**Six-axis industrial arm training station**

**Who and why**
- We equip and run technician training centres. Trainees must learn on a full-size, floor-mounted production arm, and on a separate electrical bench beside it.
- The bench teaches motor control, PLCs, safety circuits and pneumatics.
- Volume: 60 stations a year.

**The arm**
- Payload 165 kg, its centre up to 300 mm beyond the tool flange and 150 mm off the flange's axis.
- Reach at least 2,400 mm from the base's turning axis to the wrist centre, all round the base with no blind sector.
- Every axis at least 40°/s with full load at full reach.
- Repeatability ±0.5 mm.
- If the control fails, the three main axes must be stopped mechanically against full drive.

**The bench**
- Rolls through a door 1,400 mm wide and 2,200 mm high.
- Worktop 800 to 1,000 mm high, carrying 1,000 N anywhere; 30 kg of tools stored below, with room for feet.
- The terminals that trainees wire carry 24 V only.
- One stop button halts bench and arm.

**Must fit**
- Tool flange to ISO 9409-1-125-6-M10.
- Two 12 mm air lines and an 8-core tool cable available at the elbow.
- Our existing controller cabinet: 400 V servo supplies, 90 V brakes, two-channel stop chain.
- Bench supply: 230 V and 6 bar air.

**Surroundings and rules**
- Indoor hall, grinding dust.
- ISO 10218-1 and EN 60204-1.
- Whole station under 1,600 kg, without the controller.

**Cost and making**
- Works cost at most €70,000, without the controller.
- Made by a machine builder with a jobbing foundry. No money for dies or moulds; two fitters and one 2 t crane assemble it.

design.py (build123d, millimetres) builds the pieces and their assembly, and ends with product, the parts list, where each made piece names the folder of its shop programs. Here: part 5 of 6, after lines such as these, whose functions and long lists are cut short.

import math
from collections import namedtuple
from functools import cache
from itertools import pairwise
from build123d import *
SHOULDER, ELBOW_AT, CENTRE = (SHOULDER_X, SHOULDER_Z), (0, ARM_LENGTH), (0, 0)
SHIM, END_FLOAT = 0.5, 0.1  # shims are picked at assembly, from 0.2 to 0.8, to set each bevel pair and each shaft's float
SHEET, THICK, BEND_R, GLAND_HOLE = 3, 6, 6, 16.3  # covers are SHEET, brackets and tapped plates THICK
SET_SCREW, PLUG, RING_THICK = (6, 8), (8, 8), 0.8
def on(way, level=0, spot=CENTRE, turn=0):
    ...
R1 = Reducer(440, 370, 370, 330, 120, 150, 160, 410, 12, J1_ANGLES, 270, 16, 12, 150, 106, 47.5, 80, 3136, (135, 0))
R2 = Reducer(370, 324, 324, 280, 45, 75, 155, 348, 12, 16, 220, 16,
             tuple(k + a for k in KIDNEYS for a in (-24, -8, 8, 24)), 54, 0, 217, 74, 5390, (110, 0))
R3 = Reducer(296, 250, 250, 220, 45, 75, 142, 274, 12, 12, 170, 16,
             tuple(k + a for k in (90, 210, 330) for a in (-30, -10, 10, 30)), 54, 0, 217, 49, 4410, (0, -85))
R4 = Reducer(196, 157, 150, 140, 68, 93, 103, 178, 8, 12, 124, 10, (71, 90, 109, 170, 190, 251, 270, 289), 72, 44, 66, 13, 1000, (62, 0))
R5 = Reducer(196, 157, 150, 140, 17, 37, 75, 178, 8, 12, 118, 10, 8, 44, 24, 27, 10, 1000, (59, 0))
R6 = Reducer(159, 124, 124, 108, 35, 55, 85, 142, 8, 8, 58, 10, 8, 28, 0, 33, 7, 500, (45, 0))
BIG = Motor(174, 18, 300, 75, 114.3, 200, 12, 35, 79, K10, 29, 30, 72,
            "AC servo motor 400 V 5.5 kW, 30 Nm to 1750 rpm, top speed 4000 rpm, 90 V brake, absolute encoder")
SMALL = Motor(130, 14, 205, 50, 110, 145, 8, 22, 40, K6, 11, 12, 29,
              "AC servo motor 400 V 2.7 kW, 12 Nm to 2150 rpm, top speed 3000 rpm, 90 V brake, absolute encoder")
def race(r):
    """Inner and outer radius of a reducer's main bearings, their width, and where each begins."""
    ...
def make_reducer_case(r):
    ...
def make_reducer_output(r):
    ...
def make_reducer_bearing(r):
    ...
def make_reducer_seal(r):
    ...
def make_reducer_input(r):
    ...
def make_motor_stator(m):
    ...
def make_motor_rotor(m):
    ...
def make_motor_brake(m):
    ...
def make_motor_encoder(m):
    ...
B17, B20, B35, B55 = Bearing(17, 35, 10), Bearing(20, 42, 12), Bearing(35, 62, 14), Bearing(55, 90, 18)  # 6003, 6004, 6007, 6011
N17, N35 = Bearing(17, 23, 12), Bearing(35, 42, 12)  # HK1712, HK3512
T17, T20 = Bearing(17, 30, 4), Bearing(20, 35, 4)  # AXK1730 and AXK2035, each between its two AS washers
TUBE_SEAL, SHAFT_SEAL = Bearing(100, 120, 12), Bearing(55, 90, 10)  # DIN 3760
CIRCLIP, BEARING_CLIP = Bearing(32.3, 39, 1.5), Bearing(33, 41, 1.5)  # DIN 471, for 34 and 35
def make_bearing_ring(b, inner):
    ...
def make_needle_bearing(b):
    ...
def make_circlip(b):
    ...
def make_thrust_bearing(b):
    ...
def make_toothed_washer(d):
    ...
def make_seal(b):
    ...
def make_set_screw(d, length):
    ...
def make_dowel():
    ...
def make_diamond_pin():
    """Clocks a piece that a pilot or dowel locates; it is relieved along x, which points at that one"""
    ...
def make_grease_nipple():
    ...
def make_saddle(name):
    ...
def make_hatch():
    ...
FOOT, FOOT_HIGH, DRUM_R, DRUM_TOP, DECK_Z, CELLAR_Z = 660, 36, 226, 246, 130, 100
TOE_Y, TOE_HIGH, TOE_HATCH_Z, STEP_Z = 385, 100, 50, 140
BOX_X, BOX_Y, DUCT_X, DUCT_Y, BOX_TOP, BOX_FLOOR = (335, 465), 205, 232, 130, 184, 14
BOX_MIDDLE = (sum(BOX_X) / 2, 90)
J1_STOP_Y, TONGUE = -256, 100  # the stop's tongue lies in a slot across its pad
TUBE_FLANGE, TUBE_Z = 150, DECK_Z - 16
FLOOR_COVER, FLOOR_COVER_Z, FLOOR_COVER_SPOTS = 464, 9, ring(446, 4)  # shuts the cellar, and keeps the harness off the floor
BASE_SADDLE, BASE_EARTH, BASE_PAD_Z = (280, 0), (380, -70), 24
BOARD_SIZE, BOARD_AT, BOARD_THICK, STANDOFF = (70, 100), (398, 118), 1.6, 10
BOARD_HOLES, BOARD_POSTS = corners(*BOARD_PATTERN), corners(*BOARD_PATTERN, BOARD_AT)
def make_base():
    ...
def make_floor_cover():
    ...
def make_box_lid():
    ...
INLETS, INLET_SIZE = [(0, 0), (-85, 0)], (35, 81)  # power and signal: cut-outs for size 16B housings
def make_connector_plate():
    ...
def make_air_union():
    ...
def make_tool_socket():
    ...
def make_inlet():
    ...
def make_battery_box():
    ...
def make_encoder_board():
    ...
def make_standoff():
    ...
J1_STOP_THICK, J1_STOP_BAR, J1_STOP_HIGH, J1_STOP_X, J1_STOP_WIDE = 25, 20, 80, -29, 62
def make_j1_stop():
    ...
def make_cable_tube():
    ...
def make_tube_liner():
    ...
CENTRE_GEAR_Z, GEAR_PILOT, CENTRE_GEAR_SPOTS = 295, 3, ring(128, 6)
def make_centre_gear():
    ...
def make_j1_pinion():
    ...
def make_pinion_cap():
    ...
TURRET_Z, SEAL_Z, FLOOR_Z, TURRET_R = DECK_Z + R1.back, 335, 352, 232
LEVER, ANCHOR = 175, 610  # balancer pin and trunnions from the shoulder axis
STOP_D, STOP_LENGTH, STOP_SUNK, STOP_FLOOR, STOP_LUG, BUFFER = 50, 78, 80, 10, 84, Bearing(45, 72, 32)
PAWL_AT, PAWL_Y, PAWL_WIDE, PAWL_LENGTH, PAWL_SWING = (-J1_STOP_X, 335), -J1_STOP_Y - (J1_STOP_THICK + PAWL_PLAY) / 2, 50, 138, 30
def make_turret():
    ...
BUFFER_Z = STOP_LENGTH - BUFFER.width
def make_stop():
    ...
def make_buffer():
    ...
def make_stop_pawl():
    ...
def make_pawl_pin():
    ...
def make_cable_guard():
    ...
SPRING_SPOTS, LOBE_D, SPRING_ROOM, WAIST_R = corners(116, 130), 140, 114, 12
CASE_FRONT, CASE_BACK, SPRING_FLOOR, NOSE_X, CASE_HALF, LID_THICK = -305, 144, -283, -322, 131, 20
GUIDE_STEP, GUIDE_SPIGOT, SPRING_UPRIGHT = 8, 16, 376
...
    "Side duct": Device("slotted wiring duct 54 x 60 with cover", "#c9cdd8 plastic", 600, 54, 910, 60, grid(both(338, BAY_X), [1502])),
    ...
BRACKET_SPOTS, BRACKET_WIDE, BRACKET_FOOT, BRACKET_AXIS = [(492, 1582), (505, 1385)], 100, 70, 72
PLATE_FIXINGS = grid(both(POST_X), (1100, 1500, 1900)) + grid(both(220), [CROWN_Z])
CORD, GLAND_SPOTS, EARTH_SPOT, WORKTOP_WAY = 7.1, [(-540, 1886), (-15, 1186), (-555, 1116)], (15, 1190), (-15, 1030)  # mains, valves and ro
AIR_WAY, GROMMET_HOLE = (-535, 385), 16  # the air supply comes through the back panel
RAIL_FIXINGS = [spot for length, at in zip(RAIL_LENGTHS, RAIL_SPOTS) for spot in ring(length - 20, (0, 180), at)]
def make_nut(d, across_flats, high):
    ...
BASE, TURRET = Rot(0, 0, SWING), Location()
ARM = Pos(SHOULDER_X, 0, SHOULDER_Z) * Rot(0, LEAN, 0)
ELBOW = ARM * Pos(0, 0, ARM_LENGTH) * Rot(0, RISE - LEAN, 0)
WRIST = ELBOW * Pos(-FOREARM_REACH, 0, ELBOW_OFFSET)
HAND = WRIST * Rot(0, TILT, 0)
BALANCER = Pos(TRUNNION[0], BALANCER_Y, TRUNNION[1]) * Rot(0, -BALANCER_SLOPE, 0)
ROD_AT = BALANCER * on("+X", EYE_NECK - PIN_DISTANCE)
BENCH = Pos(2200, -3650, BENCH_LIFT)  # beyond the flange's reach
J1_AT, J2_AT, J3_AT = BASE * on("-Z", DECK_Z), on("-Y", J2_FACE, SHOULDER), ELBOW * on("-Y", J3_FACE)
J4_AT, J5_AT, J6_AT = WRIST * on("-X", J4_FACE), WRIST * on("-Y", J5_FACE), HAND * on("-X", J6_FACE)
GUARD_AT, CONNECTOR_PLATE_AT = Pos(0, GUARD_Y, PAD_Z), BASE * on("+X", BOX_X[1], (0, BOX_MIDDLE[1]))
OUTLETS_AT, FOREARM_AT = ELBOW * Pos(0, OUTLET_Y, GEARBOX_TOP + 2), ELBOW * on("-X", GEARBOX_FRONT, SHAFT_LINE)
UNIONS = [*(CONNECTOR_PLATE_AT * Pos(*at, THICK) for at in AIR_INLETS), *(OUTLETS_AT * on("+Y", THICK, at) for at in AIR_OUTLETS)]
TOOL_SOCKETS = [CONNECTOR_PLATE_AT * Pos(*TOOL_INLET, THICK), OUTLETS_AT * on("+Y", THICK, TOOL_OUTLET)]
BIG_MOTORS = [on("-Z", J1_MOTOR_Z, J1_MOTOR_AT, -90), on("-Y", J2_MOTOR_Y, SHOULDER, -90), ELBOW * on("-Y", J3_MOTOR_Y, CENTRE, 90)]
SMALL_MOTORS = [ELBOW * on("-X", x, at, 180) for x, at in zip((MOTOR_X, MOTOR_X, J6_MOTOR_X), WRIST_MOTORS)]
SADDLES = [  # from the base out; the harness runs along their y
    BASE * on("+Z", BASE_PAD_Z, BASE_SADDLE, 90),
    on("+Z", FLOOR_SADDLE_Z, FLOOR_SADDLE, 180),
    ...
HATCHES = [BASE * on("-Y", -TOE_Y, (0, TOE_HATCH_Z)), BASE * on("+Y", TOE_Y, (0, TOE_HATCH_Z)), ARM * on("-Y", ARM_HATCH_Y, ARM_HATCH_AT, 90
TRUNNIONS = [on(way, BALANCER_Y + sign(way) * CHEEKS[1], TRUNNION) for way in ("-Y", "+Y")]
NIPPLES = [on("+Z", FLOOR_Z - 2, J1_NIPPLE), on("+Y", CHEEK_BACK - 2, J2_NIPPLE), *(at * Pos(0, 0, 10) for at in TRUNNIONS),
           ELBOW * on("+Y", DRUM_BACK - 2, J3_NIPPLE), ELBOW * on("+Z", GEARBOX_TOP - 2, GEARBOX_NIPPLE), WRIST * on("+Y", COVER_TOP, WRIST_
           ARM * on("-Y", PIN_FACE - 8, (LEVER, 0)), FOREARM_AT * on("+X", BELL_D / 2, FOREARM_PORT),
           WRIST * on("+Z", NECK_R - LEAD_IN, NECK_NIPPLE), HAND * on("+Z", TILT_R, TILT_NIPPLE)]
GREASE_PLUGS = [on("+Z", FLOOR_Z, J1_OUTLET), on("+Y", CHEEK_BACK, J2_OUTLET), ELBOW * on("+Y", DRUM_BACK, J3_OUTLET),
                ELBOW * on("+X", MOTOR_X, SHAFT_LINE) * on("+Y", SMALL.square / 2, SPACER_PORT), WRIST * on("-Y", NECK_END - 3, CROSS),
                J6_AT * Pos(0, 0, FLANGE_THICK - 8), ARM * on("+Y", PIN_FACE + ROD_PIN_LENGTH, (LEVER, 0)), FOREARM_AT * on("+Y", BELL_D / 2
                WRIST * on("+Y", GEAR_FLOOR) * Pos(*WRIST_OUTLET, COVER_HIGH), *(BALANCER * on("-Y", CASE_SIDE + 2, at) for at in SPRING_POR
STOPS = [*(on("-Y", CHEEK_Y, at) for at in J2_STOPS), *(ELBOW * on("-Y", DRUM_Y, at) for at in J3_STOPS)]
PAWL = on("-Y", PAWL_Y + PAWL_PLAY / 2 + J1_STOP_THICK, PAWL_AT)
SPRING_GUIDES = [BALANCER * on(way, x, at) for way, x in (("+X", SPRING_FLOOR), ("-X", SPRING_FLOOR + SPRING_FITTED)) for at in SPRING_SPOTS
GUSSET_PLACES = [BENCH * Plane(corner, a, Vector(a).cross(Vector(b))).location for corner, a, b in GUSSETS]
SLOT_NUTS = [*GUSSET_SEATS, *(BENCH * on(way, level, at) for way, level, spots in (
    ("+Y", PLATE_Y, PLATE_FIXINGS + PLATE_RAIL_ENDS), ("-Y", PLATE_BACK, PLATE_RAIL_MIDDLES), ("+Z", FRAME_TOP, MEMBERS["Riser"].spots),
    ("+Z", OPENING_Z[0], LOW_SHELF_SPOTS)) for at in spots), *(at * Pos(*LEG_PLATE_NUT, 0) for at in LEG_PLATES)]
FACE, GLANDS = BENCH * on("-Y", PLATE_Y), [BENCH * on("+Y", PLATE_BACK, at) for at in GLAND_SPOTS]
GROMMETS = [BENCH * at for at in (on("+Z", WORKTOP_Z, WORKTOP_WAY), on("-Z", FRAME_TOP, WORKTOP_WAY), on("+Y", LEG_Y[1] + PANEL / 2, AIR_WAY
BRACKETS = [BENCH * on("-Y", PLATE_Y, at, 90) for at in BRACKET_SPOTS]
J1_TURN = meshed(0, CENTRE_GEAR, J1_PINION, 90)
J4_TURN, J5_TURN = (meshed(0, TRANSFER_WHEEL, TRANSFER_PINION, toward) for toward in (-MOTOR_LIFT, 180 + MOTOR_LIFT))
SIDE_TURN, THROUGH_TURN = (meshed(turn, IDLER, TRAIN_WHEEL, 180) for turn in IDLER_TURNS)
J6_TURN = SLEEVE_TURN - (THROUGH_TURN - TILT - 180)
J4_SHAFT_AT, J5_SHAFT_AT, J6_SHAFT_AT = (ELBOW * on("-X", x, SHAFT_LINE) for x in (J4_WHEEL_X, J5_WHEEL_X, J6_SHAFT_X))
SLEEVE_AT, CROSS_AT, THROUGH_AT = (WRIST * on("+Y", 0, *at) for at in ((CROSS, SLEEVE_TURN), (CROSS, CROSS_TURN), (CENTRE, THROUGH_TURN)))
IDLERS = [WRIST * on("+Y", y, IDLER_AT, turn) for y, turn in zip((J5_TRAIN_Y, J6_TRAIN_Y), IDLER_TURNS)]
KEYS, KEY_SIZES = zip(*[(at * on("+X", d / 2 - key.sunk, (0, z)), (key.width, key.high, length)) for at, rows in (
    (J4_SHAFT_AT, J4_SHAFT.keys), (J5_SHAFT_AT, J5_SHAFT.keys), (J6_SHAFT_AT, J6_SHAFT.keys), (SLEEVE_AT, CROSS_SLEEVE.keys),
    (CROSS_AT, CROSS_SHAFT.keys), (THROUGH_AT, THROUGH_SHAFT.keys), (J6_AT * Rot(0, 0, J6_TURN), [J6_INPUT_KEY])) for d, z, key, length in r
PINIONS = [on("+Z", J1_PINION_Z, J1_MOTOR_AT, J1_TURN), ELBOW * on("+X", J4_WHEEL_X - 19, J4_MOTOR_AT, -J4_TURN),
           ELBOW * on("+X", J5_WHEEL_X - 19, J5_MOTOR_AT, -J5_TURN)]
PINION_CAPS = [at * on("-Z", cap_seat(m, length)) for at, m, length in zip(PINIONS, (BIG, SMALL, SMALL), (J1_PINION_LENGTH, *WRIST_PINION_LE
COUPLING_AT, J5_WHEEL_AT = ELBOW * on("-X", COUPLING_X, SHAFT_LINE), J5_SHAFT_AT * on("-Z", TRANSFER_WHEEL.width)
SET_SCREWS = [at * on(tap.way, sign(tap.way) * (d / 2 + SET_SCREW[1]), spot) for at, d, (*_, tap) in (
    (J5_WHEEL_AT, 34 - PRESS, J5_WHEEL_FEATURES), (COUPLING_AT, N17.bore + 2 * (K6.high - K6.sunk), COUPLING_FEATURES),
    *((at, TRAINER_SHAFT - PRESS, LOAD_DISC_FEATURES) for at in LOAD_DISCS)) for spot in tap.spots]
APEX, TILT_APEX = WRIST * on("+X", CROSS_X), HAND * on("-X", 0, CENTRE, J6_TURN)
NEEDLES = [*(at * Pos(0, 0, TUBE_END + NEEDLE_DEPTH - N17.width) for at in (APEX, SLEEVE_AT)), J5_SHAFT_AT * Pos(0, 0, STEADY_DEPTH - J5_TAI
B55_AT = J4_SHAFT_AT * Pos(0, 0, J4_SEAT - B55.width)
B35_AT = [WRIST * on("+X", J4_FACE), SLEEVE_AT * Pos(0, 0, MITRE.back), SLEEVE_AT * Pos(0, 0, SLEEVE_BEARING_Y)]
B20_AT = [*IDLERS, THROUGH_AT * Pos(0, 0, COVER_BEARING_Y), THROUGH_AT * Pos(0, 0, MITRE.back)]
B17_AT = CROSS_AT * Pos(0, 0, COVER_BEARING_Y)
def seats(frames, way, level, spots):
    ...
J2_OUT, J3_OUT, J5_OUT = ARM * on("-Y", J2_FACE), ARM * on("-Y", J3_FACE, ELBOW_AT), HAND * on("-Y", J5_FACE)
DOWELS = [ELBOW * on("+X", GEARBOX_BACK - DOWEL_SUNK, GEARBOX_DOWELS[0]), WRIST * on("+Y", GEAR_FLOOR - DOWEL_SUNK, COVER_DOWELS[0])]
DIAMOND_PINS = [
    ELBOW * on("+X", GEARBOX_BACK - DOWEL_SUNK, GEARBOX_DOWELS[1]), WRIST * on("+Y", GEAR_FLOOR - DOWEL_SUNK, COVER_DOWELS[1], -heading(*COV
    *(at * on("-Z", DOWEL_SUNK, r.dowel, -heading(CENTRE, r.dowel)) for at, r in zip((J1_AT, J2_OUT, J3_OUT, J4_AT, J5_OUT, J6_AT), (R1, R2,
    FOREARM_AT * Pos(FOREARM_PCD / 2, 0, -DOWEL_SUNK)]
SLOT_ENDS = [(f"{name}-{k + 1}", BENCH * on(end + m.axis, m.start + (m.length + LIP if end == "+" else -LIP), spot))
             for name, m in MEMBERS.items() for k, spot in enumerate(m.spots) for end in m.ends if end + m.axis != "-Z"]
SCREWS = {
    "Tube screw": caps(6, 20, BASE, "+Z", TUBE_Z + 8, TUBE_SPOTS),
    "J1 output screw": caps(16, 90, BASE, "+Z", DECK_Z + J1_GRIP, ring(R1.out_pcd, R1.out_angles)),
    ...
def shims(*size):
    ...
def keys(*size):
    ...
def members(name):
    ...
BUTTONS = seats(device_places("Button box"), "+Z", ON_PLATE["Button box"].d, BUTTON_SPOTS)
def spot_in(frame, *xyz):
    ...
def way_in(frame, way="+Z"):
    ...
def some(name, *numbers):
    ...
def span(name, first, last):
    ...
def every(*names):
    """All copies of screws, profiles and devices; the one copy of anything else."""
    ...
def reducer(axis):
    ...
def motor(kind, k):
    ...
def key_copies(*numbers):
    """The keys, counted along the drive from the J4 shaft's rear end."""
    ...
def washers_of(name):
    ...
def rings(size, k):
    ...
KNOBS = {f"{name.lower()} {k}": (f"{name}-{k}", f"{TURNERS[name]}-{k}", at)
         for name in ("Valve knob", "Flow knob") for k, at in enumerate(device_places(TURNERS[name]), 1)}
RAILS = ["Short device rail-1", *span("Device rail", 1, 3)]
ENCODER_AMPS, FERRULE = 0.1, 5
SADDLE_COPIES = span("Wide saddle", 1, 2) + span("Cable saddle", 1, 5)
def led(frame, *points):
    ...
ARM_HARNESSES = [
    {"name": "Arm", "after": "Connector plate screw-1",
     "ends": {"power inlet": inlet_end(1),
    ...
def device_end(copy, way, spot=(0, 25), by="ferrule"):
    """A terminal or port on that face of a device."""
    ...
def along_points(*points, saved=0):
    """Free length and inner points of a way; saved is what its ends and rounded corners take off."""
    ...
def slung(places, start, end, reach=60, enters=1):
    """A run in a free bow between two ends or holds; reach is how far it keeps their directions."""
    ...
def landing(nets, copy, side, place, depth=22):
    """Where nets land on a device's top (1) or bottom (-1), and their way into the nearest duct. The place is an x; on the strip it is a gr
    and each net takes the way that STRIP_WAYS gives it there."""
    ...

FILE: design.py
def ducted(k, start, end, mm2, amps, nets):
    """A link through the ducts, in a lane of its own: sheathed cable for the mains, single wires for the rest."""
    (a, pins0, x0, row0, depth0), (b, pins1, x1, row1, depth1) = landing(nets, *start), landing(nets, *end)
    mains, right = nets[0][0] == "L", x0 + x1 > 2 * BAY_X
    lane, level = (0, 19 + 8 * (k % 4)) if mains else (5 * (k % 7) - 15, 17 + 4 * (k // 7))
    side = ON_PLATE["Side duct"].spots[right][0] + lane
    round_by = [(side, row + lane, level) for row in (row0, row1)] if row0 != row1 else []
    way = led(FACE, (x0, row0 + lane, depth0), *round_by, (x1, row1 + lane, depth1))
    duct = f"Side duct-{1 + right}" if abs(row0 - row1) > abs(x0 + x1 - 2 * side) else f"Row duct-{1 + DUCT_ROWS.index(row0)}"
    via = along_points(a["at"], *way, b["at"], saved=2 * FERRULE + len(way) * (10 if mains else 2))
    wires = [[net, f"a.{p}", f"b.{q}", f"{mm2} mm2 {wire_colour(net)}", amps] for net, p, q in zip(nets, pins0, pins1)]
    return {"name": f"{start[0]} to {end[0]} ({' '.join(nets[:2])})", "ends": {"a": a, "b": b},
            "runs": [{"via": ["a", *via, "b"], "dressed": True, "in": duct}],
            **({"cables": [cable(mm2, "a", "b", amps, *nets)]} if mains else {"wires": wires})}


def wire_colour(net):
    return "green-yellow" if net.endswith("PE") else {"L": "brown", "N": "blue", "+": "red", "0": "black"}.get(net[0], "grey")


def cable(kind, start, end, amps, *nets, pins=None, **more):
    """pins: where the cores land at the start, if not on 1, 2 and so on."""
    return {"kind": f"{len(nets)}x{kind} cable", "from": start, "to": end, **more,
            "cores": [[net, pins[n] if pins else str(n + 1), str(n + 1), wire_colour(net), amps * (net != "PE")] for n, net in enumerate(nets)]}


# The bench takes 230 V by a cord through the back of its plate, straight into the main switch
#   main switch:  isolates the whole bench and trips at 30 mA; mains stays in the two top rows, and never reaches the terminal strip
#   breaker 1:    power supply, 24 V with its 0 V earthed; fused for the safety relay, and for the PLC
#   breaker 2:    servo drive and inverter, through both contactors in series
#   safety relay: the stop button drops both contactors, the 24 V of gear motor and valves, and two contacts in the stop chain of the arm's controller.
#                 It pulls in again only by the reset button, and only if both contactors have dropped; the PLC reads it at I8
#   PLC:          eight buttons in; pulses to the servo; RS-485 to inverter, panel and meter; nine relays out, five of them for gear motor and valves
STRIP, BUS, CONTROL, SWITCHED = "Terminal strip-1", ("A", "B"), ("+24V_C", "0V"), "+24V_K"
GROUP, WAY_PITCH = 5, 6
STRIP_WAYS = {  # from the left, in groups of five ways; a way has one net, top and bottom, and ways of one name are bridged
    "robot stop": ("EES1", "EES11", "EES2", "EES21"),
    "stop": ("S11", "S12", "S21", "S22", "RESET"),
    "buttons 1": ("I0", "I1", "I2", "I3", "I4"),
    "buttons 2": ("I5", "I6", "I7", CONTROL[0]),
    "panel": (*CONTROL, *BUS),
    "meter": (*CONTROL, *BUS),
    "feed": (None, SWITCHED, "0V"),
    "relays 1": (None, SWITCHED, "Y0", "0V"),
    **{f"relays {k + 1}": (SWITCHED, f"Y{2 * k - 1}", "0V", f"Y{2 * k}", SWITCHED) for k in range(1, 5)}}
SAFETY, EARTH = "Safety relay-1", "Earth terminal-1"
LINKS = [  # from, to, mm2, amps, nets
    (("Main switch-1", -1, -525), ("Breaker-1", 1, -495), 1.5, 2, ("L0", "N0")),
    (("Breaker-1", -1, -495), ("Power supply-1", 1, -375), 1.5, 2, ("L1", "N1")),
    (("Breaker-2", -1, -465, 40), ("Contactor-1", 1, -225, 40), 1.5, 8, ("L2", "N2")),
    (("Main switch-1", -1, -555, 40), ("Breaker-2", 1, -465, 40), 1.5, 8, ("L0", "N0")),
    (("Contactor-1", -1, -195), ("Contactor-2", -1, -135), 1.5, 8, ("L3", "N3")),
    (("Contactor-2", 1, -165, 44), ("Servo drive-1", -1, -105, 44), 1.5, 4, ("L4", "N4")),
    (("Contactor-2", 1, -135), ("Inverter-1", -1, 15, 44), 1.5, 4, ("L4", "N4")),
    *[((EARTH, side, x), target, 1.5, 0, ["PE"]) for side, x, target in (
        (-1, -405, ("Main switch-1", -1, -555)), (-1, -435, ("Power supply-1", 1, -315)), (-1, -375, ("Servo drive-1", -1, -135, 44)),
        (1, -375, ("Inverter-1", -1, -15)), (1, -405, ("Earth terminal-2", 1, -105)))],
    (("Power supply-1", -1, -285), ("Earth terminal-2", 1, -75), 1.5, 0, ["0V>PE"]),
    (("Power supply-1", 1, -285, 44), ("Fuse holder-1", 1, -495), 1.5, 4, ("+24V", "0V")),
    (("Fuse holder-1", -1, -495), (SAFETY, -1, -435, 40), 0.75, 3, ("+24V_S", "0V")),
    (("Fuse holder-1", -1, -525), ("PLC-1", 1, -495), 0.75, 3, CONTROL),
    (("PLC-1", -1, -525), (STRIP, 1, "panel"), 0.75, 1, CONTROL),
    ((SAFETY, 1, -435), (STRIP, 1, "stop"), 0.5, 0.1, STRIP_WAYS["stop"][:4]),
    ((SAFETY, 1, -465, 40), (STRIP, 1, "robot stop"), 0.5, 0.1, STRIP_WAYS["robot stop"]),
    ((SAFETY, -1, -435), ("Contactor-1", -1, -225), 0.5, 0.3, ("K1", "0V")),
    ((SAFETY, 1, -435, 40), ("Contactor-2", 1, -165), 0.5, 0.3, ("K2", "0V")),
    ((SAFETY, -1, -465, 40), (STRIP, 1, "feed"), 0.75, 2.1, (SWITCHED, "0V")),
    ((SAFETY, -1, -465), ("PLC-1", 1, -495, 40), 0.5, 0.1, ["I8"]),
    (("Contactor-1", -1, -225, 40), (STRIP, 1, "stop"), 0.5, 0.1, ["RESET"]),
    (("Contactor-1", -1, -195, 40), ("Contactor-2", -1, -165, 40), 0.5, 0.1, ["MIRROR"]),
    (("Contactor-2", 1, -135, 40), (SAFETY, 1, -465), 0.5, 0.1, ["S34"]),
    (("PLC-1", 1, -525, 40), ("Interface module-1", -1, -75), 0.5, 0.1, ("PULSE", "DIR", "0V")),
    (("Interface module-1", 1, -45), ("Servo drive-1", -1, -165, 44), 0.5, 0.1, ("PULSE", "DIR", "0V")),
    (("PLC-1", -1, -495, 36), (STRIP, 1, "meter"), 0.5, 0.1, BUS),
    (("PLC-1", 1, -345, 40), ("Inverter-1", -1, -15, 40), 0.5, 0.1, ("A2", "B2")),
    (("PLC-1", -1, -435, 36), (STRIP, 1, "buttons 1"), 0.5, 0.1, STRIP_WAYS["buttons 1"]),
    (("PLC-1", -1, -405, 36), (STRIP, 1, "buttons 2"), 0.5, 0.1, STRIP_WAYS["buttons 2"][:3]),
    *[(("PLC-1", 1, -465 + 30 * (k // 2), 22 + 18 * (k % 2)), (f"Relay-{k + 1}", 1, x), 0.5, 0.1, (f"Q{k}", "0V"))
      for k, (x, _) in enumerate(ON_RAIL["Relay"].spots)],
    *[((f"Relay-{k + 1}", -1, x, 40), (STRIP, 1, f"relays {(k + 3) // 2}"), 0.75, 1.7, (SWITCHED, f"Y{k}")[::1 if k % 2 or not k else -1])
      for k, (x, _) in enumerate(ON_RAIL["Relay"].spots)],
]


def gland_hold(k):
    return {"by": f"Cable gland-{k}", "at": spot_in(GLANDS[k - 1], 0, 0, 12), "along": way_in(GLANDS[k - 1], "-Z")}


def open_end(k):
    return {"by": "open", "at": spot_in(GLANDS[k - 1], 0, 0, 70), "out": way_in(GLANDS[k - 1], "-Z")}


def strip_to_gland(start, k):
    """From under the strip along the lowest duct, up over the rail, and back through the plate."""
    (x, z), row = GLAND_SPOTS[k - 1], DUCT_ROWS[-1]
    way = led(FACE, (start.x, row, 30), (x, row, 42), (x, z, 42))
    return {"via": ["strip", *along_points(start.end["at"], *way, gland_hold(k)["at"], saved=38), "gland"], "dressed": True, "in": f"Row duct-{len(DUCT_ROWS)}"}


def mains_harness():
    ends, holds = {"wall": open_end(1), "switch": device_end("Main switch-1", "+Y", (0, 36))}, {"gland": gland_hold(1)}
    corner = spot_in(FACE, GLAND_SPOTS[0][0], GLAND_SPOTS[0][1] - 10, 27)
    return {"name": "Mains cord", "ends": ends, "holds": holds, "runs": [["wall", 58, "gland"], ["gland", 81, corner, "switch"]],
            "cables": [cable(1.5, "wall", "switch", 10, "L", "N", "PE", d=CORD)]}


def earth_harness():
    ends = {"stud": {"on": "Earth screw-1", "by": "ring M4", "at": spot_in(FACE, *EARTH_SPOT, 3.2 + RING_THICK), "out": way_in(FACE, "-Y"), "row": way_in(FACE)},
            "terminal": device_end("Earth terminal-2", "-Y", (27, 22))}
    return {"name": "Earth bond", "after": STRIP, "ends": ends, "runs": [["stud", 145, *led(FACE, (10, 1130, 16), (-25, 1106, 18)), "terminal"]],
            "wires": [["PE", "stud.1", "terminal.1", "1.5 mm2 green-yellow"]]}


def robot_stop_harness():
    nets = STRIP_WAYS["robot stop"]
    start = landing(nets, STRIP, -1, "robot stop")
    return {"name": "Robot stop cable", "ends": {"strip": start.end, "controller": open_end(3)}, "holds": {"gland": gland_hold(3)},
            "runs": [strip_to_gland(start, 3), ["gland", 58, "controller"]], "cables": [cable(0.75, "strip", "controller", 0.1, *nets, pins=start.pins, d=CORD)]}


def valve_harness():
    """Three cores to each valve: its two coils, of which one is on at a time, and their 0 V."""
    groups = ("relays 2", "relays 3")
    nets = [net for name in groups for net in STRIP_WAYS[name][1:4]]
    start, other = (landing(STRIP_WAYS[name][1:4], STRIP, -1, name) for name in groups)
    ends = {"strip": start.end | {"pins": start.end["pins"] | other.end["pins"]},
            "fork": {"by": "strip", "at": spot_in(BENCH, 60, 1050, 640), "along": [0, 0, -1]},
            **{f"coil {k}": device_end(f"Solenoid valve-{k}", "+Y", (-58, 18), "screw") for k in (1, 2)}}
    holds = {"gland": gland_hold(2)}
    down = led(BENCH, (WORKTOP_WAY[0], 940, 1140), (*WORKTOP_WAY, 980), (*WORKTOP_WAY, 820))
    return {"name": "Valve cable", "ends": ends, "holds": holds,
            "runs": [strip_to_gland(start, 2), ["gland", *along_points(holds["gland"]["at"], *down, ends["fork"]["at"]), "fork"],
                     *[slung(ends, "fork", f"coil {k}") for k in (1, 2)]],
            "cables": [cable(0.5, "strip", "fork", 0.2, *nets, pins=start.pins + other.pins, d=CORD)],
            "wires": [[net, f"fork.{3 * k - 3 + pin}", f"coil {k}.{pin}", f"0.5 mm2 {wire_colour(net)}", 0.2]
                      for k in (1, 2) for pin, net in enumerate(nets[3 * k - 3:3 * k], 1)]}


def field_harness():
    """The wrapped bundle that climbs the right bay."""
    buttons = {"stop": -24, "buttons 1": 0, "buttons 2": 24}
    loads = {**{name: (0.5, 0.1, *STRIP_WAYS[name]) for name in buttons}, "panel": ("0.5 screened", 0.5, *STRIP_WAYS["panel"]),
             "meter": ("0.5 screened", 0.1, *STRIP_WAYS["meter"]), "gear motor": (0.75, 1.7, "Y0", "0V")}
    driven = {"servo": ("0.75 screened", 2.8, "U", "V", "W", "PE"), "encoder": ("0.25 screened", 0.1, "+5V_E", "0V_E", "D+", "D-"),
              "motor": ("0.75 screened", 1, "T1", "T2", "T3", "PE")}
    feeds = {name: landing(nets, STRIP, -1, name if name in STRIP_WAYS else "relays 1") for name, (_, _, *nets) in loads.items()}
    floor = DUCT_ROWS[-1] - 10
    ends = {**{f"{name} feed": feed.end for name, feed in feeds.items()},
            "servo feed": device_end("Servo drive-1", "+Z", (0, -40)), "encoder feed": device_end("Servo drive-1", "+Z", (0, -70)),
            "motor feed": device_end("Inverter-1", "+Z", (0, -52)),
            **{name: device_end("Button box-1", "-Y", (x, 30), "screw") | {"after": "Button box-1"} for name, x in buttons.items()},
            "panel": device_end("Touch screen-1", "-X", (-60, 30), "lead"),
            "meter": device_end("Meter-1", "-X", (30, 25), "lead"), "motor": device_end("Induction motor-1", "+Y", (0, 108), "lead"),
            **{name: {"on": copy, "by": "lead", "at": spot_in(BRACKETS[k], *at, BRACKET_AXIS), "out": [0, 0, -1]} for name, copy, k, at in (
                ("servo", "Trainer servo-1", 0, (-41, 30)), ("encoder", "Trainer servo-1", 0, (-41, 70)),
                ("gear motor", "Trainer gear motor-1", 1, (-46, 190)))}}
    holds = {"duct": {"at": spot_in(FACE, 30, floor, 30), "along": [1, 0, 0]},
             "fork": {"at": spot_in(FACE, 140, 1430, 24), "along": [0, 0, 1]},
             **{name: {"tie": "Mounting plate-1", "at": spot_in(FACE, 150, z, 8.5), "along": [0, 0, 1]}
                for name, z in (("low", 1250), ("mid", 1610), ("high", 1790))}}
    places = ends | holds
    return {"name": "Field", "after": "@trainer 2", "ends": ends, "holds": holds,
            "runs": [*[{"via": [f"{name} feed", *along_points(ends[f"{name} feed"]["at"], spot_in(FACE, feed.x, floor, 26), holds["duct"]["at"], saved=16), "duct"],
                        "dressed": True, "in": f"Row duct-{len(DUCT_ROWS)}"} for name, feed in feeds.items()],
                     {"via": [*slung(places, "duct", "low", 100, enters=-1), 183, "fork", 183, "mid", 182, "high"], "cover": "spiral"},
                     slung(places, "duct", "panel", 140), *[slung(places, "low", name, 90) for name in buttons], slung(places, "low", "gear motor", 110),
                     *[slung(places, "fork", name, 130) for name in ("servo", "encoder")],
                     *[slung(places, "mid", f"{name} feed", 200) for name in driven], *[slung(places, "high", name, 130) for name in ("motor", "meter")]],
            "cables": [cable(kind, f"{name} feed", name, *rest, pins=name in feeds and feeds[name].pins) for name, (kind, *rest) in (loads | driven).items()]}


# Air: supply, regulator 1 and the shut-off valve feed the manifold, and that the solenoid valves and their cylinders;
# regulator 2 and two hand valves in series give the solenoid valves their pilot air.
# Unpowered, these vent both sides of their cylinders; the flow control throttles only the air going in
HOSES = [  # port to port: device, face, place along it; and how far the bow stands out
    (("Air regulator-1", "-Y", 0), ("Air valve-1", "-Y", 14), 55), (("Air valve-1", "+X", 0), ("Air manifold-1", "+Y", -88), 190),
    (("Air manifold-1", "-X", 0), ("Air regulator-2", "-Y", 0), 140), (("Air regulator-2", "+X", -20), ("Air valve-2", "+Y", 0), 220),
    (("Air valve-2", "-X", 0), ("Air valve-3", "-X", -20), 170),
    (("Air valve-3", "+Y", 0), ("Solenoid valve-1", "+Y", -20), 170), (("Air valve-3", "-Y", 0), ("Solenoid valve-2", "-Y", 40), 110),
    (("Air manifold-1", "+Y", -60), ("Solenoid valve-1", "-X", 0), 80), (("Air manifold-1", "-Y", -92), ("Solenoid valve-2", "-X", -18), 55),
    (("Solenoid valve-1", "-Y", 0), ("Flow control-1", "-X", -10), 60), (("Solenoid valve-1", "+X", 0), ("Air cylinder-1", "-X", 8), 60),
    (("Flow control-1", "+X", 0), ("Air cylinder-1", "+X", -22), 170), (("Solenoid valve-2", "+X", 14), ("Air cylinder-2", "-X", 8), 60),
    (("Solenoid valve-2", "+X", -14), ("Air cylinder-2", "-Y", 0), 90),
]


def air_supply():
    ends = {"a": device_end("Air regulator-1", "-X", (0, 15), "fitting"), "b": {"by": "open", "at": spot_in(GROMMETS[2], 0, 0, 30), "out": [0, -1, 0]}}
    way = led(BENCH, (-520, 1052, 535), (-545, 1015, 470), (AIR_WAY[0], 1020, 400), (AIR_WAY[0], 1065, AIR_WAY[1]))
    return {"name": "Air supply", "ends": ends, "runs": [["a", *along_points(ends["a"]["at"], *way, ends["b"]["at"], saved=15), "b"]],
            "cables": [{"kind": "blue PU hose", "d": 8, "from": "a", "to": "b"}]}


def hose(k, start, end, reach):
    ends = {name: device_end(copy, way, (place, 15), "fitting") for name, (copy, way, place) in zip("ab", (start, end))}
    return {"name": f"Air hose {k}", "ends": ends, "runs": [slung(ends, "a", "b", reach)], "cables": [{"kind": "blue PU hose", "d": 8, "from": "a", "to": "b"}]}


HARNESSES = [*ARM_HARNESSES, mains_harness(), earth_harness(), robot_stop_harness(), valve_harness(), field_harness(), air_supply(),
             *[ducted(k, *link) for k, link in enumerate(LINKS)], *[hose(k, *row) for k, row in enumerate(HOSES, 1)]]


# ---------------------------------------------------------------- order of assembly
def put(copies, frame=TURRET, way="+Z", travel=60):
    return {"put": [copies] if isinstance(copies, str) else copies, "from": way_in(frame, way), "travel": travel}


def first(*copies):
    return {"put": list(copies)}


def group(name, *steps_):
    return {"group": name, "steps": list(steps_)}


def screw_in(name, start=1, end=None, travel=0):
    s = SCREWS[name]
    return put(span(name, start, end or len(s.places)), s.places[start - 1], travel=travel or s.length + 2)


def one_by_one(name, *numbers, travel=0):
    return [screw_in(name, k, k, travel) for k in numbers or range(1, len(SCREWS[name].places) + 1)]


def key_in(k):
    return put(key_copies(k), KEYS[k - 1], travel=6)


def set_in(k):
    return put(f"Set screw-{k}", SET_SCREWS[k - 1])


def dowel_in(k):
    return put(f"Dowel-{k}", DOWELS[k - 1], travel=20)


def diamond_in(k):
    return put(f"Diamond pin-{k}", DIAMOND_PINS[k - 1], travel=20)


def nipple_in(k):
    return put(f"Grease nipple-{k}", NIPPLES[k - 1], travel=20)


def stop_in(k):
    return [group(f"stop {k}", first(f"Stop-{k}"), put(f"Buffer-{k}", STOPS[k - 1])), put(f"@stop {k}", STOPS[k - 1], travel=STOP_SUNK + 15),
            screw_in("Stop screw", k, k)]


def washers_on(name):
    return put(washers_of(name), SCREWS[f"{name} screw"].places[0], travel=10)


def with_washers(name, *numbers):
    s = SCREWS[f"{name} screw"]
    return [put(f"{name} {part}-{k}", s.places[k - 1], travel=s.length + 2) for k in numbers or range(1, len(s.places) + 1) for part in ("washer", "screw")]


def saddle_on(k, name, start, travel=0):
    return [put(SADDLE_COPIES[k - 1], SADDLES[k - 1], travel=travel or 80), screw_in(name, start, start + 1, travel)]


ARM_ORDER = [  # whatever is pressed is pressed aside, on the bench
    first("Base-1"), put("Floor cover-1", way="-Z"), screw_in("Floor cover screw"), diamond_in(3),
    group("tube", first("Cable tube-1"), put("Tube liner-1", travel=280)), put("@tube", travel=150), screw_in("Tube screw"),
    put("J1 stop-1"), screw_in("J1 stop screw"),
    put(reducer("J1"), travel=250), screw_in("J1 output screw"), put("Centre gear-1", travel=80), screw_in("Centre gear screw"),
    put(span("Standoff", 1, 4), travel=160), put("Encoder board-1", travel=150), screw_in("Board screw"),

    group("turret", first("Turret-1"), put("Tube seal-1", way="-Z", travel=80), put("Stop pawl-1", way="+Y"), put("Pawl pin-1", way="+Y", travel=70)),
    put("@turret", travel=100), screw_in("Turret screw"), nipple_in(1), nipple_in(2), *stop_in(1), *stop_in(2),
    group("J1 motor", first(*motor("Main", 1)), put("J1 pinion-1", way="-Z", travel=80), put("Pinion cap-1", way="-Z"), screw_in("Pinion screw", travel=80)),
    put("@J1 motor", travel=150), screw_in("Main motor screw", 1, 4),
    put(reducer("J2"), J2_AT, travel=130), screw_in("J2 case screw"),
    put(motor("Main", 2), J2_AT, "-Z", 100), screw_in("Main motor screw", 5, 8),
    group("lower arm", first("Lower arm-1"), diamond_in(4), diamond_in(5)), put("@lower arm", J2_AT, travel=300), screw_in("J2 output screw"),
    group("piston", first("Piston-1"), put(span("Spring guide", 5, 8), ROD_AT, "-Z")),
    group("rod", first("Balancer rod-1"), put("Guide bush-1", ROD_AT), put("@piston", ROD_AT, travel=150), put("Piston nut-1", ROD_AT)),
    group("eye", first("Rod eye-1"), put("Pivot bush-3", way="-Y"), put("Pivot bush-4", way="+Y")),
    group("lid", first("Balancer lid-1"), put("Guide pin-1", ROD_AT, "-Z")),
    group("balancer", first("Balancer case-1"), put("Pivot bush-1", way="-Y"), put("Pivot bush-2", way="+Y"), put("Nose bush-1", ROD_AT, "-Z"),
          *[put(span(name, 1, 4), ROD_AT, travel=440) for name in ("Spring guide", *SPRINGS)],
          put("@rod", ROD_AT, travel=580), put("@eye", ROD_AT, "-Z"),  # a press holds the piston down meanwhile
          put("@lid", ROD_AT, travel=220), screw_in("Balancer lid screw")),
    put("@balancer", ROD_AT, travel=900),
    put("Trunnion-1", way="-Y", travel=80), screw_in("Trunnion screw", 1, 6), put("Trunnion-2", way="+Y", travel=80), screw_in("Trunnion screw", 7, 12),
    nipple_in(3), nipple_in(4), group("rod pin", first("Rod pin-1"), put("Grease plug-7", way="+Y")),
    put("@rod pin", way="-Y", travel=170), screw_in("Rod pin screw"), nipple_in(8),
    group("J4 shaft", first("J4 shaft-1"), put(rings(6011, 1), ELBOW, "+X"), put("Large needle bearing-1", ELBOW, "+X"), key_in(1)),
    group("elbow", first("Elbow housing-1"), dowel_in(1), diamond_in(1), diamond_in(9), put("@J4 shaft", J4_AT), put("J4 wheel-1", ELBOW, "+X"),
          put(reducer("J3"), J3_AT, travel=120), screw_in("J3 case screw"), *stop_in(3), *stop_in(4), nipple_in(5), nipple_in(6)),
    put("@elbow", way="+Y", travel=100), screw_in("J3 output screw"), put(motor("Main", 3), way="+Y", travel=100), screw_in("Main motor screw", 9),
    group("forearm", first("Forearm-1"), put("Shaft seal-1", J4_AT), nipple_in(9)),
    put("@forearm", J4_AT, travel=720), *with_washers("Forearm"), key_in(2),
    group("J6 shaft", first("J6 shaft-1"), put("Thrust bearing-1", J4_AT), put("Shim 14x28-1", J4_AT), key_in(6), put("J6 bevel gear-1", J4_AT)),
    group("inner shafts", first("J5 shaft-1"), put("Needle bearing-1", J4_AT), put("Needle bearing-3", J4_AT, "-Z", 300), put("Bearing circlip-1", J4_AT),
          put(rings(6007, 1), J4_AT), put("Shim 35x45-1", J4_AT), key_in(4), put("J5 bevel gear-1", J4_AT), put("@J6 shaft", J4_AT, travel=930)),
    group("cross sleeve", first("Cross sleeve-1"), put(rings(6007, 2), way="-Y"), put(rings(6007, 3), way="+Y"), put("Needle bearing-2", way="-Y"),
          put("Shim 35x45-2", way="-Y"), put("Shim 35x45-3", way="+Y"), key_in(7), key_in(8), put("J5 cross pinion-1", way="+Y")),
    group("cross shaft", first("Cross shaft-1"), put("Large thrust bearing-1", way="+Y"), key_in(10), put("J6 cross pinion-1", way="+Y"),
          put("Shim 17x22-1", way="+Y"), put(rings(6003, 1), way="+Y")),
    group("through shaft", first("Through shaft-1"), key_in(12), put("J6 side gear-1", way="+Y"), put("Shim 20x28-2", way="+Y"), put(rings(6004, 3), way="+Y")),
    *[group(f"idler {k}", first(f"Idler gear-{k}"), put(rings(6004, k), way="-Y")) for k in (1, 2)],
    group("wrist housing", first("Wrist housing-1"), dowel_in(2), diamond_in(2), diamond_in(6), put("Idler pin-1", way="+Y"),
          put("@cross sleeve", way="+Y", travel=150), put("J5 bevel gear-2", way="-Y", travel=130), put("@idler 1", way="+Y"), put("Idler spacer-1", way="+Y"),
          put("@cross shaft", way="+Y", travel=180), put("Shim 14x28-2", way="-Y", travel=100), key_in(9), put("J6 bevel gear-2", way="-Y", travel=100)),
    group("tilting body", first("Tilting body-1"), put(rings(6004, 4), way="+Y"), diamond_in(7), nipple_in(11)),
    group("J6 reducer", first(*reducer("J6")), put("Shim 20x28-3", J6_AT, "-Z"), key_in(13), put("Tilt bevel gear-2", J6_AT, "-Z")),
    group("flange", first("Tool flange-1"), diamond_in(8)),
    group("wrist", first(*reducer("J4")), put("Bell-1", J4_AT, travel=110), put("@inner shafts", J4_AT, travel=900),
          put("@wrist housing", J4_AT, travel=80), *with_washers("J4 output", 1, 2, 3, 6, 7, 8),
          put("Neck cap-1", way="-Y"), *with_washers("J4 output", 4, 5), nipple_in(10),  # the cap goes in once both meshes have been seen through the neck
          put(reducer("J5"), J5_AT, travel=100), screw_in("J5 case screw"), put("J5 side gear-1", way="+Y"),
          put("@idler 2", way="+Y"), put("Idler spacer-2", way="+Y"), put("@tilting body", J5_AT), washers_on("J5 output"), screw_in("J5 output screw"),
          put("@through shaft", way="+Y", travel=190), put("Shim 20x28-1", J5_AT, travel=170), key_in(11), put("Tilt bevel gear-1", J5_AT, travel=170),
          put("Gear cover-1", way="+Y"), screw_in("Gear cover screw"), nipple_in(7), put("@J6 reducer", J6_AT, travel=180), screw_in("J6 case screw"),
          put("@flange", J6_AT), screw_in("Flange screw"), put("Tilt cover-1", J5_AT), screw_in("Tilt cover screw")),
    put("@wrist", J4_AT, travel=800), *with_washers("Bell"),
    key_in(3), put("J5 wheel-1", ELBOW, "+X", 70), set_in(1), put("Circlip-1", ELBOW, "+X", 40),
    put("Thrust bearing-2", ELBOW, "+X", 40), key_in(5), put("Coupling-1", ELBOW, "+X"), set_in(2),
    put("Motor plate-1", ELBOW, "+X", 80), screw_in("Motor plate screw"),
    *[step for k, pinion in ((1, "J4 pinion-1"), (2, "J5 pinion-1")) for step in (
        group(f"wrist motor {k}", first(*motor("Wrist", k)), put(pinion, J4_AT), put(f"Wrist pinion cap-{k}", J4_AT), screw_in("Wrist pinion screw", k, k, 60)),
        put(f"@wrist motor {k}", ELBOW, "+X", 100))],
    screw_in("Wrist motor screw"), put("Motor spacer-1", ELBOW, "+X", 50), put(motor("Wrist", 3), ELBOW, "+X"), screw_in("J6 motor screw"),
    *[put(f"Grease plug-{k}", at, travel=12) for k, at in enumerate(GREASE_PLUGS, 1) if k != 7],
    put("Clamp plate-1", way="-Y"), screw_in("Clamp plate screw"), put("Cable liner-1", way="-Y", travel=80),
    group("outlets", first("Outlet bracket-1"), put([*some("Air union", 3, 4), "Tool socket-2"], way="+Y"), put(some("Union nut", 3, 4, 6), way="-Y")),
    put("@outlets", ELBOW), screw_in("Outlet screw"),
    group("inlets", first("Connector plate-1"), put([*some("Air union", 1, 2), "Tool socket-1"], CONNECTOR_PLATE_AT),
          put(some("Union nut", 1, 2, 5), CONNECTOR_PLATE_AT, "-Z"), put(some("Inlet", 1, 2), CONNECTOR_PLATE_AT), screw_in("Inlet screw")),
    put("@inlets", CONNECTOR_PLATE_AT), screw_in("Connector plate screw"),
    put("Base toothed washer-1", travel=BOX_TOP), screw_in("Base earth screw", travel=BOX_TOP),
    *saddle_on(1, "Saddle screw", 1, BOX_TOP), *saddle_on(2, "Saddle screw", 3),
    group("guard", first("Cable guard-1"), *saddle_on(3, "Short saddle screw", 1)), put("@guard", way="-Y"), screw_in("Guard screw"),
    *saddle_on(4, "Saddle screw", 5), *saddle_on(5, "Saddle screw", 7), *saddle_on(6, "Short saddle screw", 3), *saddle_on(7, "Saddle screw", 9),
    put("Battery box-1", BASE, "-Y"), screw_in("Battery screw"), put("Box lid-1"), screw_in("Box lid screw"),
    *[step for k, at in enumerate(HATCHES) for step in (put(f"Hatch-{k + 1}", at), screw_in("Hatch screw", 4 * k + 1, 4 * k + 4))],
]


def dressed(name, k):
    """A profile with its slot nuts slid in from the nearer end, and the screws in its ends."""
    m, copy = MEMBERS[name], f"{name}-{k}"
    own = (BENCH * on("+" + m.axis, m.start, m.spots[k - 1])).inverse()
    nuts = [(p.Z, n) for n, at in enumerate(SLOT_NUTS, 1) for p in [(own * at * Pos(0, 0, -LIP)).position]
            if max(abs(p.X), abs(p.Y)) < PROFILE / 2 and 0 < p.Z < m.length]
    nuts.sort(key=lambda nut: abs(nut[0] - m.length / 2))
    return group(copy, first(copy), *[put(f"Slot nut-{n}", BENCH, "-+"[z > m.length / 2] + m.axis, min(z, m.length - z) + 10) for z, n in nuts],
                 *[screw_in("Slot screw", n, n) for n, (host, _) in enumerate(SLOT_ENDS, 1) if host == copy])


def slide(copies, way="+Z", travel=60):
    return put(copies, BENCH, way, travel)


def bracket_on(k):
    return [put(f"Corner bracket-{k}", GUSSET_PLACES[k - 1], (0.7, 0.7, 0), 20), *one_by_one("Gusset screw", 2 * k - 1, 2 * k, travel=55)]


BENCH_ORDER = [
    *[dressed(name, k + 1) for name, m in MEMBERS.items() for k in range(len(m.spots))],
    *[group(f"side {k}", first(f"@Side rail-{2 * k - 1}"), slide(f"@Leg-{2 * k - 1}"), slide(f"@Leg-{2 * k}"), *bracket_on(5 * k - 1),
            slide(f"Side panel-{k}", travel=760), slide(f"@Side rail-{2 * k}")) for k in (1, 2)],
    group("valves", first("Back panel-1"), slide("Grommet-3", "+Y"), slide("Valve plate-1", "-Y"),
          slide(every("Air regulator", "Solenoid valve", "Air manifold"), "-Y"), *[slide([unit, knob], "-Y") for knob, unit, _ in KNOBS.values()],
          *[slide([f"Air cylinder-{k}", f"Cylinder rod-{k}"], "-Y") for k in (1, 2)], screw_in("Valve screw")),
    *[group(f"trainer {k}", first(f"Motor bracket-{k}"), slide(every(name, f"{name} shaft"), "-X"), screw_in("Trainer motor screw", 4 * k - 3, 4 * k),
            slide(f"Load disc-{k}", "+X"), set_in(k + 2)) for k, name in ((1, "Trainer servo"), (2, "Trainer gear motor"))],
    group("upright", first("@Shelf rail-1"), slide("@Post rail-1", "+Y", 220), slide("@Shelf rail-2", "+Y", 220), slide("@Post rail-2", "+Y", 100),
          slide("@Long rail-4", "-Y"), slide("@Riser-1", "-Y"), slide("@Riser-3", "-Y"), *bracket_on(5), *bracket_on(10),
          slide("Raised shelf-1"), *[slide(f"@Post-{k}") for k in range(1, 5)], screw_in("Post screw"), slide(some("Upright panel", 1, 2), travel=980),
          group("crown", first("Roof panel-1"), slide("@Crown rail-1", "-Y"), slide("@Crown rail-2", "+Y"),
                slide("@Crown tie-1", "-X"), slide("@Crown tie-2", "+X")),
          slide("@crown")),
    group("bench", first("@side 1"), slide("@Long rail-1", "-Z"), slide("@side 2"), *bracket_on(3), *bracket_on(8),
          slide(span("Leg plate", 1, 4), "-Z"), screw_in("Leg plate screw"), screw_in("Leg rail screw"),
          *[slide([f"Castor{part}-{k}" for part in ("", " fork", " wheel", " pedal")], "-Z") for k in range(1, 5)], screw_in("Castor screw"),
          slide("@Foot rail-1", "-Z"), slide("@Foot rail-2", "-Z"), *[step for k in (2, 7, 11, 12, 13, 14) for step in bracket_on(k)],
          slide("Low shelf-1", travel=760), washers_on("Low shelf"), screw_in("Low shelf screw"),
          slide("@valves", travel=760), slide("@Long rail-2"), slide("@Long rail-3"), *bracket_on(1), *bracket_on(6),
          slide("Worktop-1"), screw_in("Worktop screw"), slide("Grommet-1"), slide("Grommet-2", "-Z"),
          slide("@Riser-2"), slide("@Riser-4"), slide("@upright"), screw_in("Riser screw", travel=180)),
    slide("@bench"),
    slide("Mounting plate-1", "+Y"), screw_in("Mounting plate screw", 1, len(PLATE_FIXINGS)),
    slide("@Plate rail-1", "+Y"), slide("@Plate rail-2", "+Y"), screw_in("Plate rail screw"), screw_in("Mounting plate screw", len(PLATE_FIXINGS) + 1),
    slide(span("Cable gland", 1, 3), "+Y"), slide(span("Gland nut", 1, 3), "-Y"),
    screw_in("Earth screw"), slide("Toothed washer-1", "-Y"), slide("Earth nut-1", "-Y"),
    screw_in("Rail screw"), slide(RAILS, "-Y", 200), slide(span("Rail nut", 1, len(RAIL_FIXINGS)), "-Y"),
    *[slide(copy, "-Y", 200) for copy in every(*ON_RAIL)], slide("Earth nut-2", "-Y"),
    slide(every("Row duct", "Side duct", "Servo drive", "Inverter", "Lead hook"), "-Y", 200), slide(every("Induction motor", "Induction rotor"), "-Y", 200),
    slide(every("Meter", "Meter display"), "-Y", 200), slide(every("Touch screen", "Touch glass"), "-Y", 200),
    slide("@trainer 1", "-Y", 200), slide("@trainer 2", "-Y", 200),
    slide(["Button box-1", "Stop button-1", *span("Push button", 1, len(BUTTONS) - 1)], "-Y", 200), screw_in("Device screw"),
]

if __name__ == "__main__":
    assembly = Compound(children=[
        BASE * make_base(),  # Base-1
        BASE * Pos(0, 0, TUBE_Z) * make_cable_tube(),  # Cable tube-1
        BASE * Pos(0, 0, TUBE_Z) * make_tube_liner(),  # Tube liner-1
        BASE * Pos(0, 0, FLOOR_COVER_Z - SHEET) * make_floor_cover(),  # Floor cover-1
        BASE * Pos(0, 0, BOX_TOP) * make_box_lid(),  # Box lid-1
        CONNECTOR_PLATE_AT * make_connector_plate(),  # Connector plate-1
        *[at * make_inlet() for at in seats(CONNECTOR_PLATE_AT, "+Z", THICK, INLETS)],  # Inlet
        *[at * make_air_union() for at in UNIONS],  # Air union
        *[at * on("-Z", -THICK) * make_nut(16, 19, 5) for at in UNIONS + TOOL_SOCKETS],  # Union nut
        *[at * make_tool_socket() for at in TOOL_SOCKETS],  # Tool socket
        OUTLETS_AT * make_outlet_bracket(),  # Outlet bracket-1
        BASE * on("-Y", -BOX_Y, BOX_MIDDLE) * make_battery_box(),  # Battery box-1
        BASE * on("+Z", BASE_PAD_Z + STANDOFF, BOARD_AT) * make_encoder_board(),  # Encoder board-1
        *[at * make_standoff() for at in seats(BASE, "+Z", BASE_PAD_Z, BOARD_POSTS)],  # Standoff
        BASE * on("+Z", BASE_PAD_Z + RING_THICK, BASE_EARTH) * make_toothed_washer(5),  # Base toothed washer-1
        BASE * on("-Y", J1_STOP_Y + J1_STOP_THICK / 2, (0, STEP_Z)) * make_j1_stop(),  # J1 stop-1
        *[at * make_hatch() for at in HATCHES],  # Hatch
        *[at * make_saddle("Wide saddle") for at in SADDLES[:2]],  # Wide saddle
        *[at * make_saddle("Cable saddle") for at in SADDLES[2:]],  # Cable saddle
        J1_AT * make_reducer_output(R1),  # J1 reducer output-1
        on("-Z", DECK_Z) * make_reducer_case(R1),  # J1 reducer case-1
        *[on("-Z", DECK_Z - z) * make_reducer_bearing(R1) for z in race(R1)[3]],  # J1 main bearing
        on("-Z", DECK_Z) * make_reducer_seal(R1),  # J1 lip seal-1
        on("-Z", DECK_Z) * make_reducer_input(R1),  # J1 reducer input-1
        Pos(0, 0, CENTRE_GEAR_Z) * make_centre_gear(),  # Centre gear-1
        PINIONS[0] * make_j1_pinion(),  # J1 pinion-1
        PINION_CAPS[0] * make_pinion_cap(),  # Pinion cap-1
        TURRET * make_turret(),  # Turret-1
        Pos(0, 0, SEAL_Z) * make_seal(TUBE_SEAL),  # Tube seal-1
        GUARD_AT * make_cable_guard(),  # Cable guard-1
        *[at * make_stop() for at in STOPS],  # Stop
        *[at * Pos(0, 0, BUFFER_Z) * make_buffer() for at in STOPS],  # Buffer
        PAWL * make_stop_pawl(),  # Stop pawl-1
        on("+Y", PAWL_Y, PAWL_AT) * make_pawl_pin(),  # Pawl pin-1
        *[at * make_grease_nipple() for at in NIPPLES],  # Grease nipple
        *[at * make_set_screw(*PLUG) for at in GREASE_PLUGS],  # Grease plug
        *[at * make_motor_stator(BIG) for at in BIG_MOTORS],  # Main motor
        *[at * Rot(0, 0, turn) * make_motor_rotor(BIG) for at, turn in zip(BIG_MOTORS, (90 - J1_TURN, 90, -90))],  # Main rotor
        *[at * make_motor_brake(BIG) for at in BIG_MOTORS],  # Main brake
        *[at * make_motor_encoder(BIG) for at in BIG_MOTORS],  # Main encoder
        J2_AT * make_reducer_case(R2),  # J2 reducer case-1
        *[J2_AT * Pos(0, 0, z) * make_reducer_bearing(R2) for z in race(R2)[3]],  # J2 main bearing
        J2_AT * make_reducer_seal(R2),  # J2 lip seal-1
        J2_AT * make_reducer_input(R2),  # J2 reducer input-1
        J2_OUT * make_reducer_output(R2),  # J2 reducer output-1
        ARM * make_lower_arm(),  # Lower arm-1
        ARM * on("-Y", WINDOW_SADDLE_Y) * make_cable_liner(),  # Cable liner-1
        ARM * on("-Y", PIN_FACE, (LEVER, 0)) * make_rod_pin(),  # Rod pin-1
        *[at * make_trunnion() for at in TRUNNIONS],  # Trunnion
        BALANCER * make_balancer_case(),  # Balancer case-1
        BALANCER * on("+X", CASE_BACK) * make_balancer_lid(),  # Balancer lid-1
        BALANCER * on("+X", CASE_BACK) * make_guide_pin(),  # Guide pin-1
        *[BALANCER * at * make_pivot_bush() for at in (on("+Y", -CASE_HALF), on("-Y", CASE_HALF))],  # Pivot bush
        *[BALANCER * on(way, 0, (-PIN_DISTANCE, 0)) * make_pivot_bush() for way in ("-Y", "+Y")],  # Pivot bush
        *[at * make_spring("Balancer spring") for at in seats(BALANCER, "+X", SPRING_FLOOR, SPRING_SPOTS)],  # Balancer spring
        *[at * make_spring("Inner spring") for at in seats(BALANCER, "+X", SPRING_FLOOR + GUIDE_STEP, SPRING_SPOTS)],  # Inner spring
        *[at * make_spring_guide() for at in SPRING_GUIDES],  # Spring guide
        BALANCER * on("+X", NOSE_X) * make_sintered_bush(NOSE_BUSH),  # Nose bush-1
        BALANCER * on("-Y", 0, (-PIN_DISTANCE, 0)) * make_rod_eye(),  # Rod eye-1
        ROD_AT * make_balancer_rod(),  # Balancer rod-1
        ROD_AT * Pos(0, 0, ROD_LENGTH) * make_piston(),  # Piston-1
        ROD_AT * Pos(0, 0, ROD_LENGTH + PISTON_THICK) * make_piston_nut(),  # Piston nut-1
        ROD_AT * Pos(0, 0, ROD_END - GUIDE_BUSH.width) * make_sintered_bush(GUIDE_BUSH),  # Guide bush-1
        J3_OUT * make_reducer_output(R3),  # J3 reducer output-1
        J3_AT * make_reducer_case(R3),  # J3 reducer case-1
        *[J3_AT * Pos(0, 0, z) * make_reducer_bearing(R3) for z in race(R3)[3]],  # J3 main bearing
        J3_AT * make_reducer_seal(R3),  # J3 lip seal-1
        J3_AT * make_reducer_input(R3),  # J3 reducer input-1
        ELBOW * make_elbow_housing(),  # Elbow housing-1
        ELBOW * on("+X", GEARBOX_BACK) * make_motor_plate(),  # Motor plate-1
        ELBOW * on("+X", MOTOR_X, SHAFT_LINE) * make_motor_spacer(),  # Motor spacer-1
        ELBOW * on("-Y", CLAMP_PAD_Y) * make_clamp_plate(),  # Clamp plate-1
        *[at * make_dowel() for at in DOWELS],  # Dowel
        *[at * make_diamond_pin() for at in DIAMOND_PINS],  # Diamond pin
        *[at * make_motor_stator(SMALL) for at in SMALL_MOTORS],  # Wrist motor
        *[at * Rot(0, 0, 180 + turn) * make_motor_rotor(SMALL) for at, turn in zip(SMALL_MOTORS, (J4_TURN, J5_TURN, 0))],  # Wrist rotor
        *[at * make_motor_brake(SMALL) for at in SMALL_MOTORS],  # Wrist brake
        *[at * make_motor_encoder(SMALL) for at in SMALL_MOTORS],  # Wrist encoder
        PINIONS[1] * make_j4_pinion(),  # J4 pinion-1
        PINIONS[2] * make_j5_pinion(),  # J5 pinion-1
        *[at * make_wrist_pinion_cap() for at in PINION_CAPS[1:]],  # Wrist pinion cap
        J4_SHAFT_AT * make_j4_wheel(),  # J4 wheel-1
        J5_WHEEL_AT * make_j5_wheel(),  # J5 wheel-1
        COUPLING_AT * make_coupling(),  # Coupling-1
        *[at * make_set_screw(*SET_SCREW) for at in SET_SCREWS],  # Set screw
        J4_SHAFT_AT * make_j4_shaft(),  # J4 shaft-1
        J5_SHAFT_AT * make_j5_shaft(),  # J5 shaft-1
        J5_SHAFT_AT * Pos(0, 0, -J5_HUB) * make_circlip(CIRCLIP),  # Circlip-1
        J5_SHAFT_AT * Pos(0, 0, J5_SEAT) * make_circlip(BEARING_CLIP),  # Bearing circlip-1
        J6_SHAFT_AT * make_j6_shaft(),  # J6 shaft-1
        *keys(16, 7, 25),  # Key 16x7x25
        *keys(16, 7, 40),  # Key 16x7x40
        *keys(10, 6, 28),  # Key 10x6x28
        *keys(10, 6, 14),  # Key 10x6x14
        *keys(6, 6, 22),  # Key 6x6x22
        *keys(6, 6, 14),  # Key 6x6x14
        *keys(5, 5, 18),  # Key 5x5x18
        *shims(35, 45),  # Shim 35x45
        *shims(20, 28),  # Shim 20x28
        *shims(14, 28),  # Shim 14x28
        *shims(17, 22),  # Shim 17x22
        B17_AT * make_bearing_ring(B17, True),  # Bearing 6003 inner-1
        B17_AT * make_bearing_ring(B17, False),  # Bearing 6003 outer-1
        B55_AT * make_bearing_ring(B55, True),  # Bearing 6011 inner-1
        B55_AT * make_bearing_ring(B55, False),  # Bearing 6011 outer-1
        *[at * make_bearing_ring(B35, True) for at in B35_AT],  # Bearing 6007 inner
        *[at * make_bearing_ring(B35, False) for at in B35_AT],  # Bearing 6007 outer
        *[at * make_bearing_ring(B20, True) for at in B20_AT],  # Bearing 6004 inner
        *[at * make_bearing_ring(B20, False) for at in B20_AT],  # Bearing 6004 outer
        J4_SHAFT_AT * make_needle_bearing(N35),  # Large needle bearing-1
        *[at * make_needle_bearing(N17) for at in NEEDLES],  # Needle bearing
        *[J5_SHAFT_AT * Pos(0, 0, z) * make_thrust_bearing(T17) for z in (J5_LENGTH, -J5_TAIL - END_FLOAT - T17.width)],  # Thrust bearing
        FOREARM_AT * make_forearm(),  # Forearm-1
        FOREARM_AT * on("-Z", GREASE_ROOM) * make_seal(SHAFT_SEAL),  # Shaft seal-1
        J4_AT * Pos(0, 0, -R4.back) * make_bell(),  # Bell-1
        J4_AT * make_reducer_case(R4),  # J4 reducer case-1
        *[J4_AT * Pos(0, 0, z) * make_reducer_bearing(R4) for z in race(R4)[3]],  # J4 main bearing
        J4_AT * make_reducer_seal(R4),  # J4 lip seal-1
        J4_AT * make_reducer_input(R4),  # J4 reducer input-1
        J4_AT * make_reducer_output(R4),  # J4 reducer output-1
        WRIST * make_wrist_housing(),  # Wrist housing-1
        WRIST * on("-Y", NECK_END, CROSS) * make_neck_cap(),  # Neck cap-1
        WRIST * on("+Y", GEAR_FLOOR) * make_gear_cover(),  # Gear cover-1
        *[at * make_j5_bevel_gear() for at in (APEX, SLEEVE_AT)],  # J5 bevel gear
        *[at * make_j6_bevel_gear() for at in (APEX, CROSS_AT)],  # J6 bevel gear
        SLEEVE_AT * make_cross_sleeve(),  # Cross sleeve-1
        CROSS_AT * make_cross_shaft(),  # Cross shaft-1
        SLEEVE_AT * on("-Z", SLEEVE_END) * make_j5_cross_pinion(),  # J5 cross pinion-1
        CROSS_AT * Pos(0, 0, J6_TRAIN_Y) * make_j6_cross_pinion(),  # J6 cross pinion-1
        CROSS_AT * on("-Z", J6_TRAIN_Y) * make_thrust_bearing(T20),  # Large thrust bearing-1
        WRIST * on("+Y", 0, IDLER_AT) * make_idler_pin(),  # Idler pin-1
        *[at * make_idler_gear() for at in IDLERS],  # Idler gear
        *[at * Pos(0, 0, B20.width) * make_idler_spacer() for at in IDLERS],  # Idler spacer
        WRIST * on("+Y", J5_TRAIN_Y, CENTRE, SIDE_TURN) * make_j5_side_gear(),  # J5 side gear-1
        THROUGH_AT * Pos(0, 0, J6_TRAIN_Y) * make_j6_side_gear(),  # J6 side gear-1
        THROUGH_AT * make_through_shaft(),  # Through shaft-1
        J5_AT * make_reducer_case(R5),  # J5 reducer case-1
        *[J5_AT * Pos(0, 0, z) * make_reducer_bearing(R5) for z in race(R5)[3]],  # J5 main bearing
        J5_AT * make_reducer_seal(R5),  # J5 lip seal-1
        J5_AT * Rot(0, 0, -SIDE_TURN) * make_reducer_input(R5),  # J5 reducer input-1
        J5_OUT * make_reducer_output(R5),  # J5 reducer output-1
        HAND * make_tilting_body(),  # Tilting body-1

        HAND * on("-Y", TILT_SIDE) * make_tilt_cover(),  # Tilt cover-1
        *[at * make_tilt_bevel_gear() for at in (THROUGH_AT, TILT_APEX)],  # Tilt bevel gear
        J6_AT * make_reducer_case(R6),  # J6 reducer case-1
        *[J6_AT * Pos(0, 0, z) * make_reducer_bearing(R6) for z in race(R6)[3]],  # J6 main bearing
        J6_AT * make_reducer_seal(R6),  # J6 lip seal-1
        J6_AT * Rot(0, 0, J6_TURN) * make_reducer_input(R6),  # J6 reducer input-1
        J6_AT * make_reducer_output(R6),  # J6 reducer output-1
        J6_AT * make_tool_flange(),  # Tool flange-1
        *members("Leg"),  # Leg
        *members("Long rail"),  # Long rail
        *members("Foot rail"),  # Foot rail
        *members("Side rail"),  # Side rail
        *members("Riser"),  # Riser
        *members("Shelf rail"),  # Shelf rail
        *members("Post rail"),  # Post rail
        *members("Post"),  # Post
        *members("Crown rail"),  # Crown rail
        *members("Crown tie"),  # Crown tie
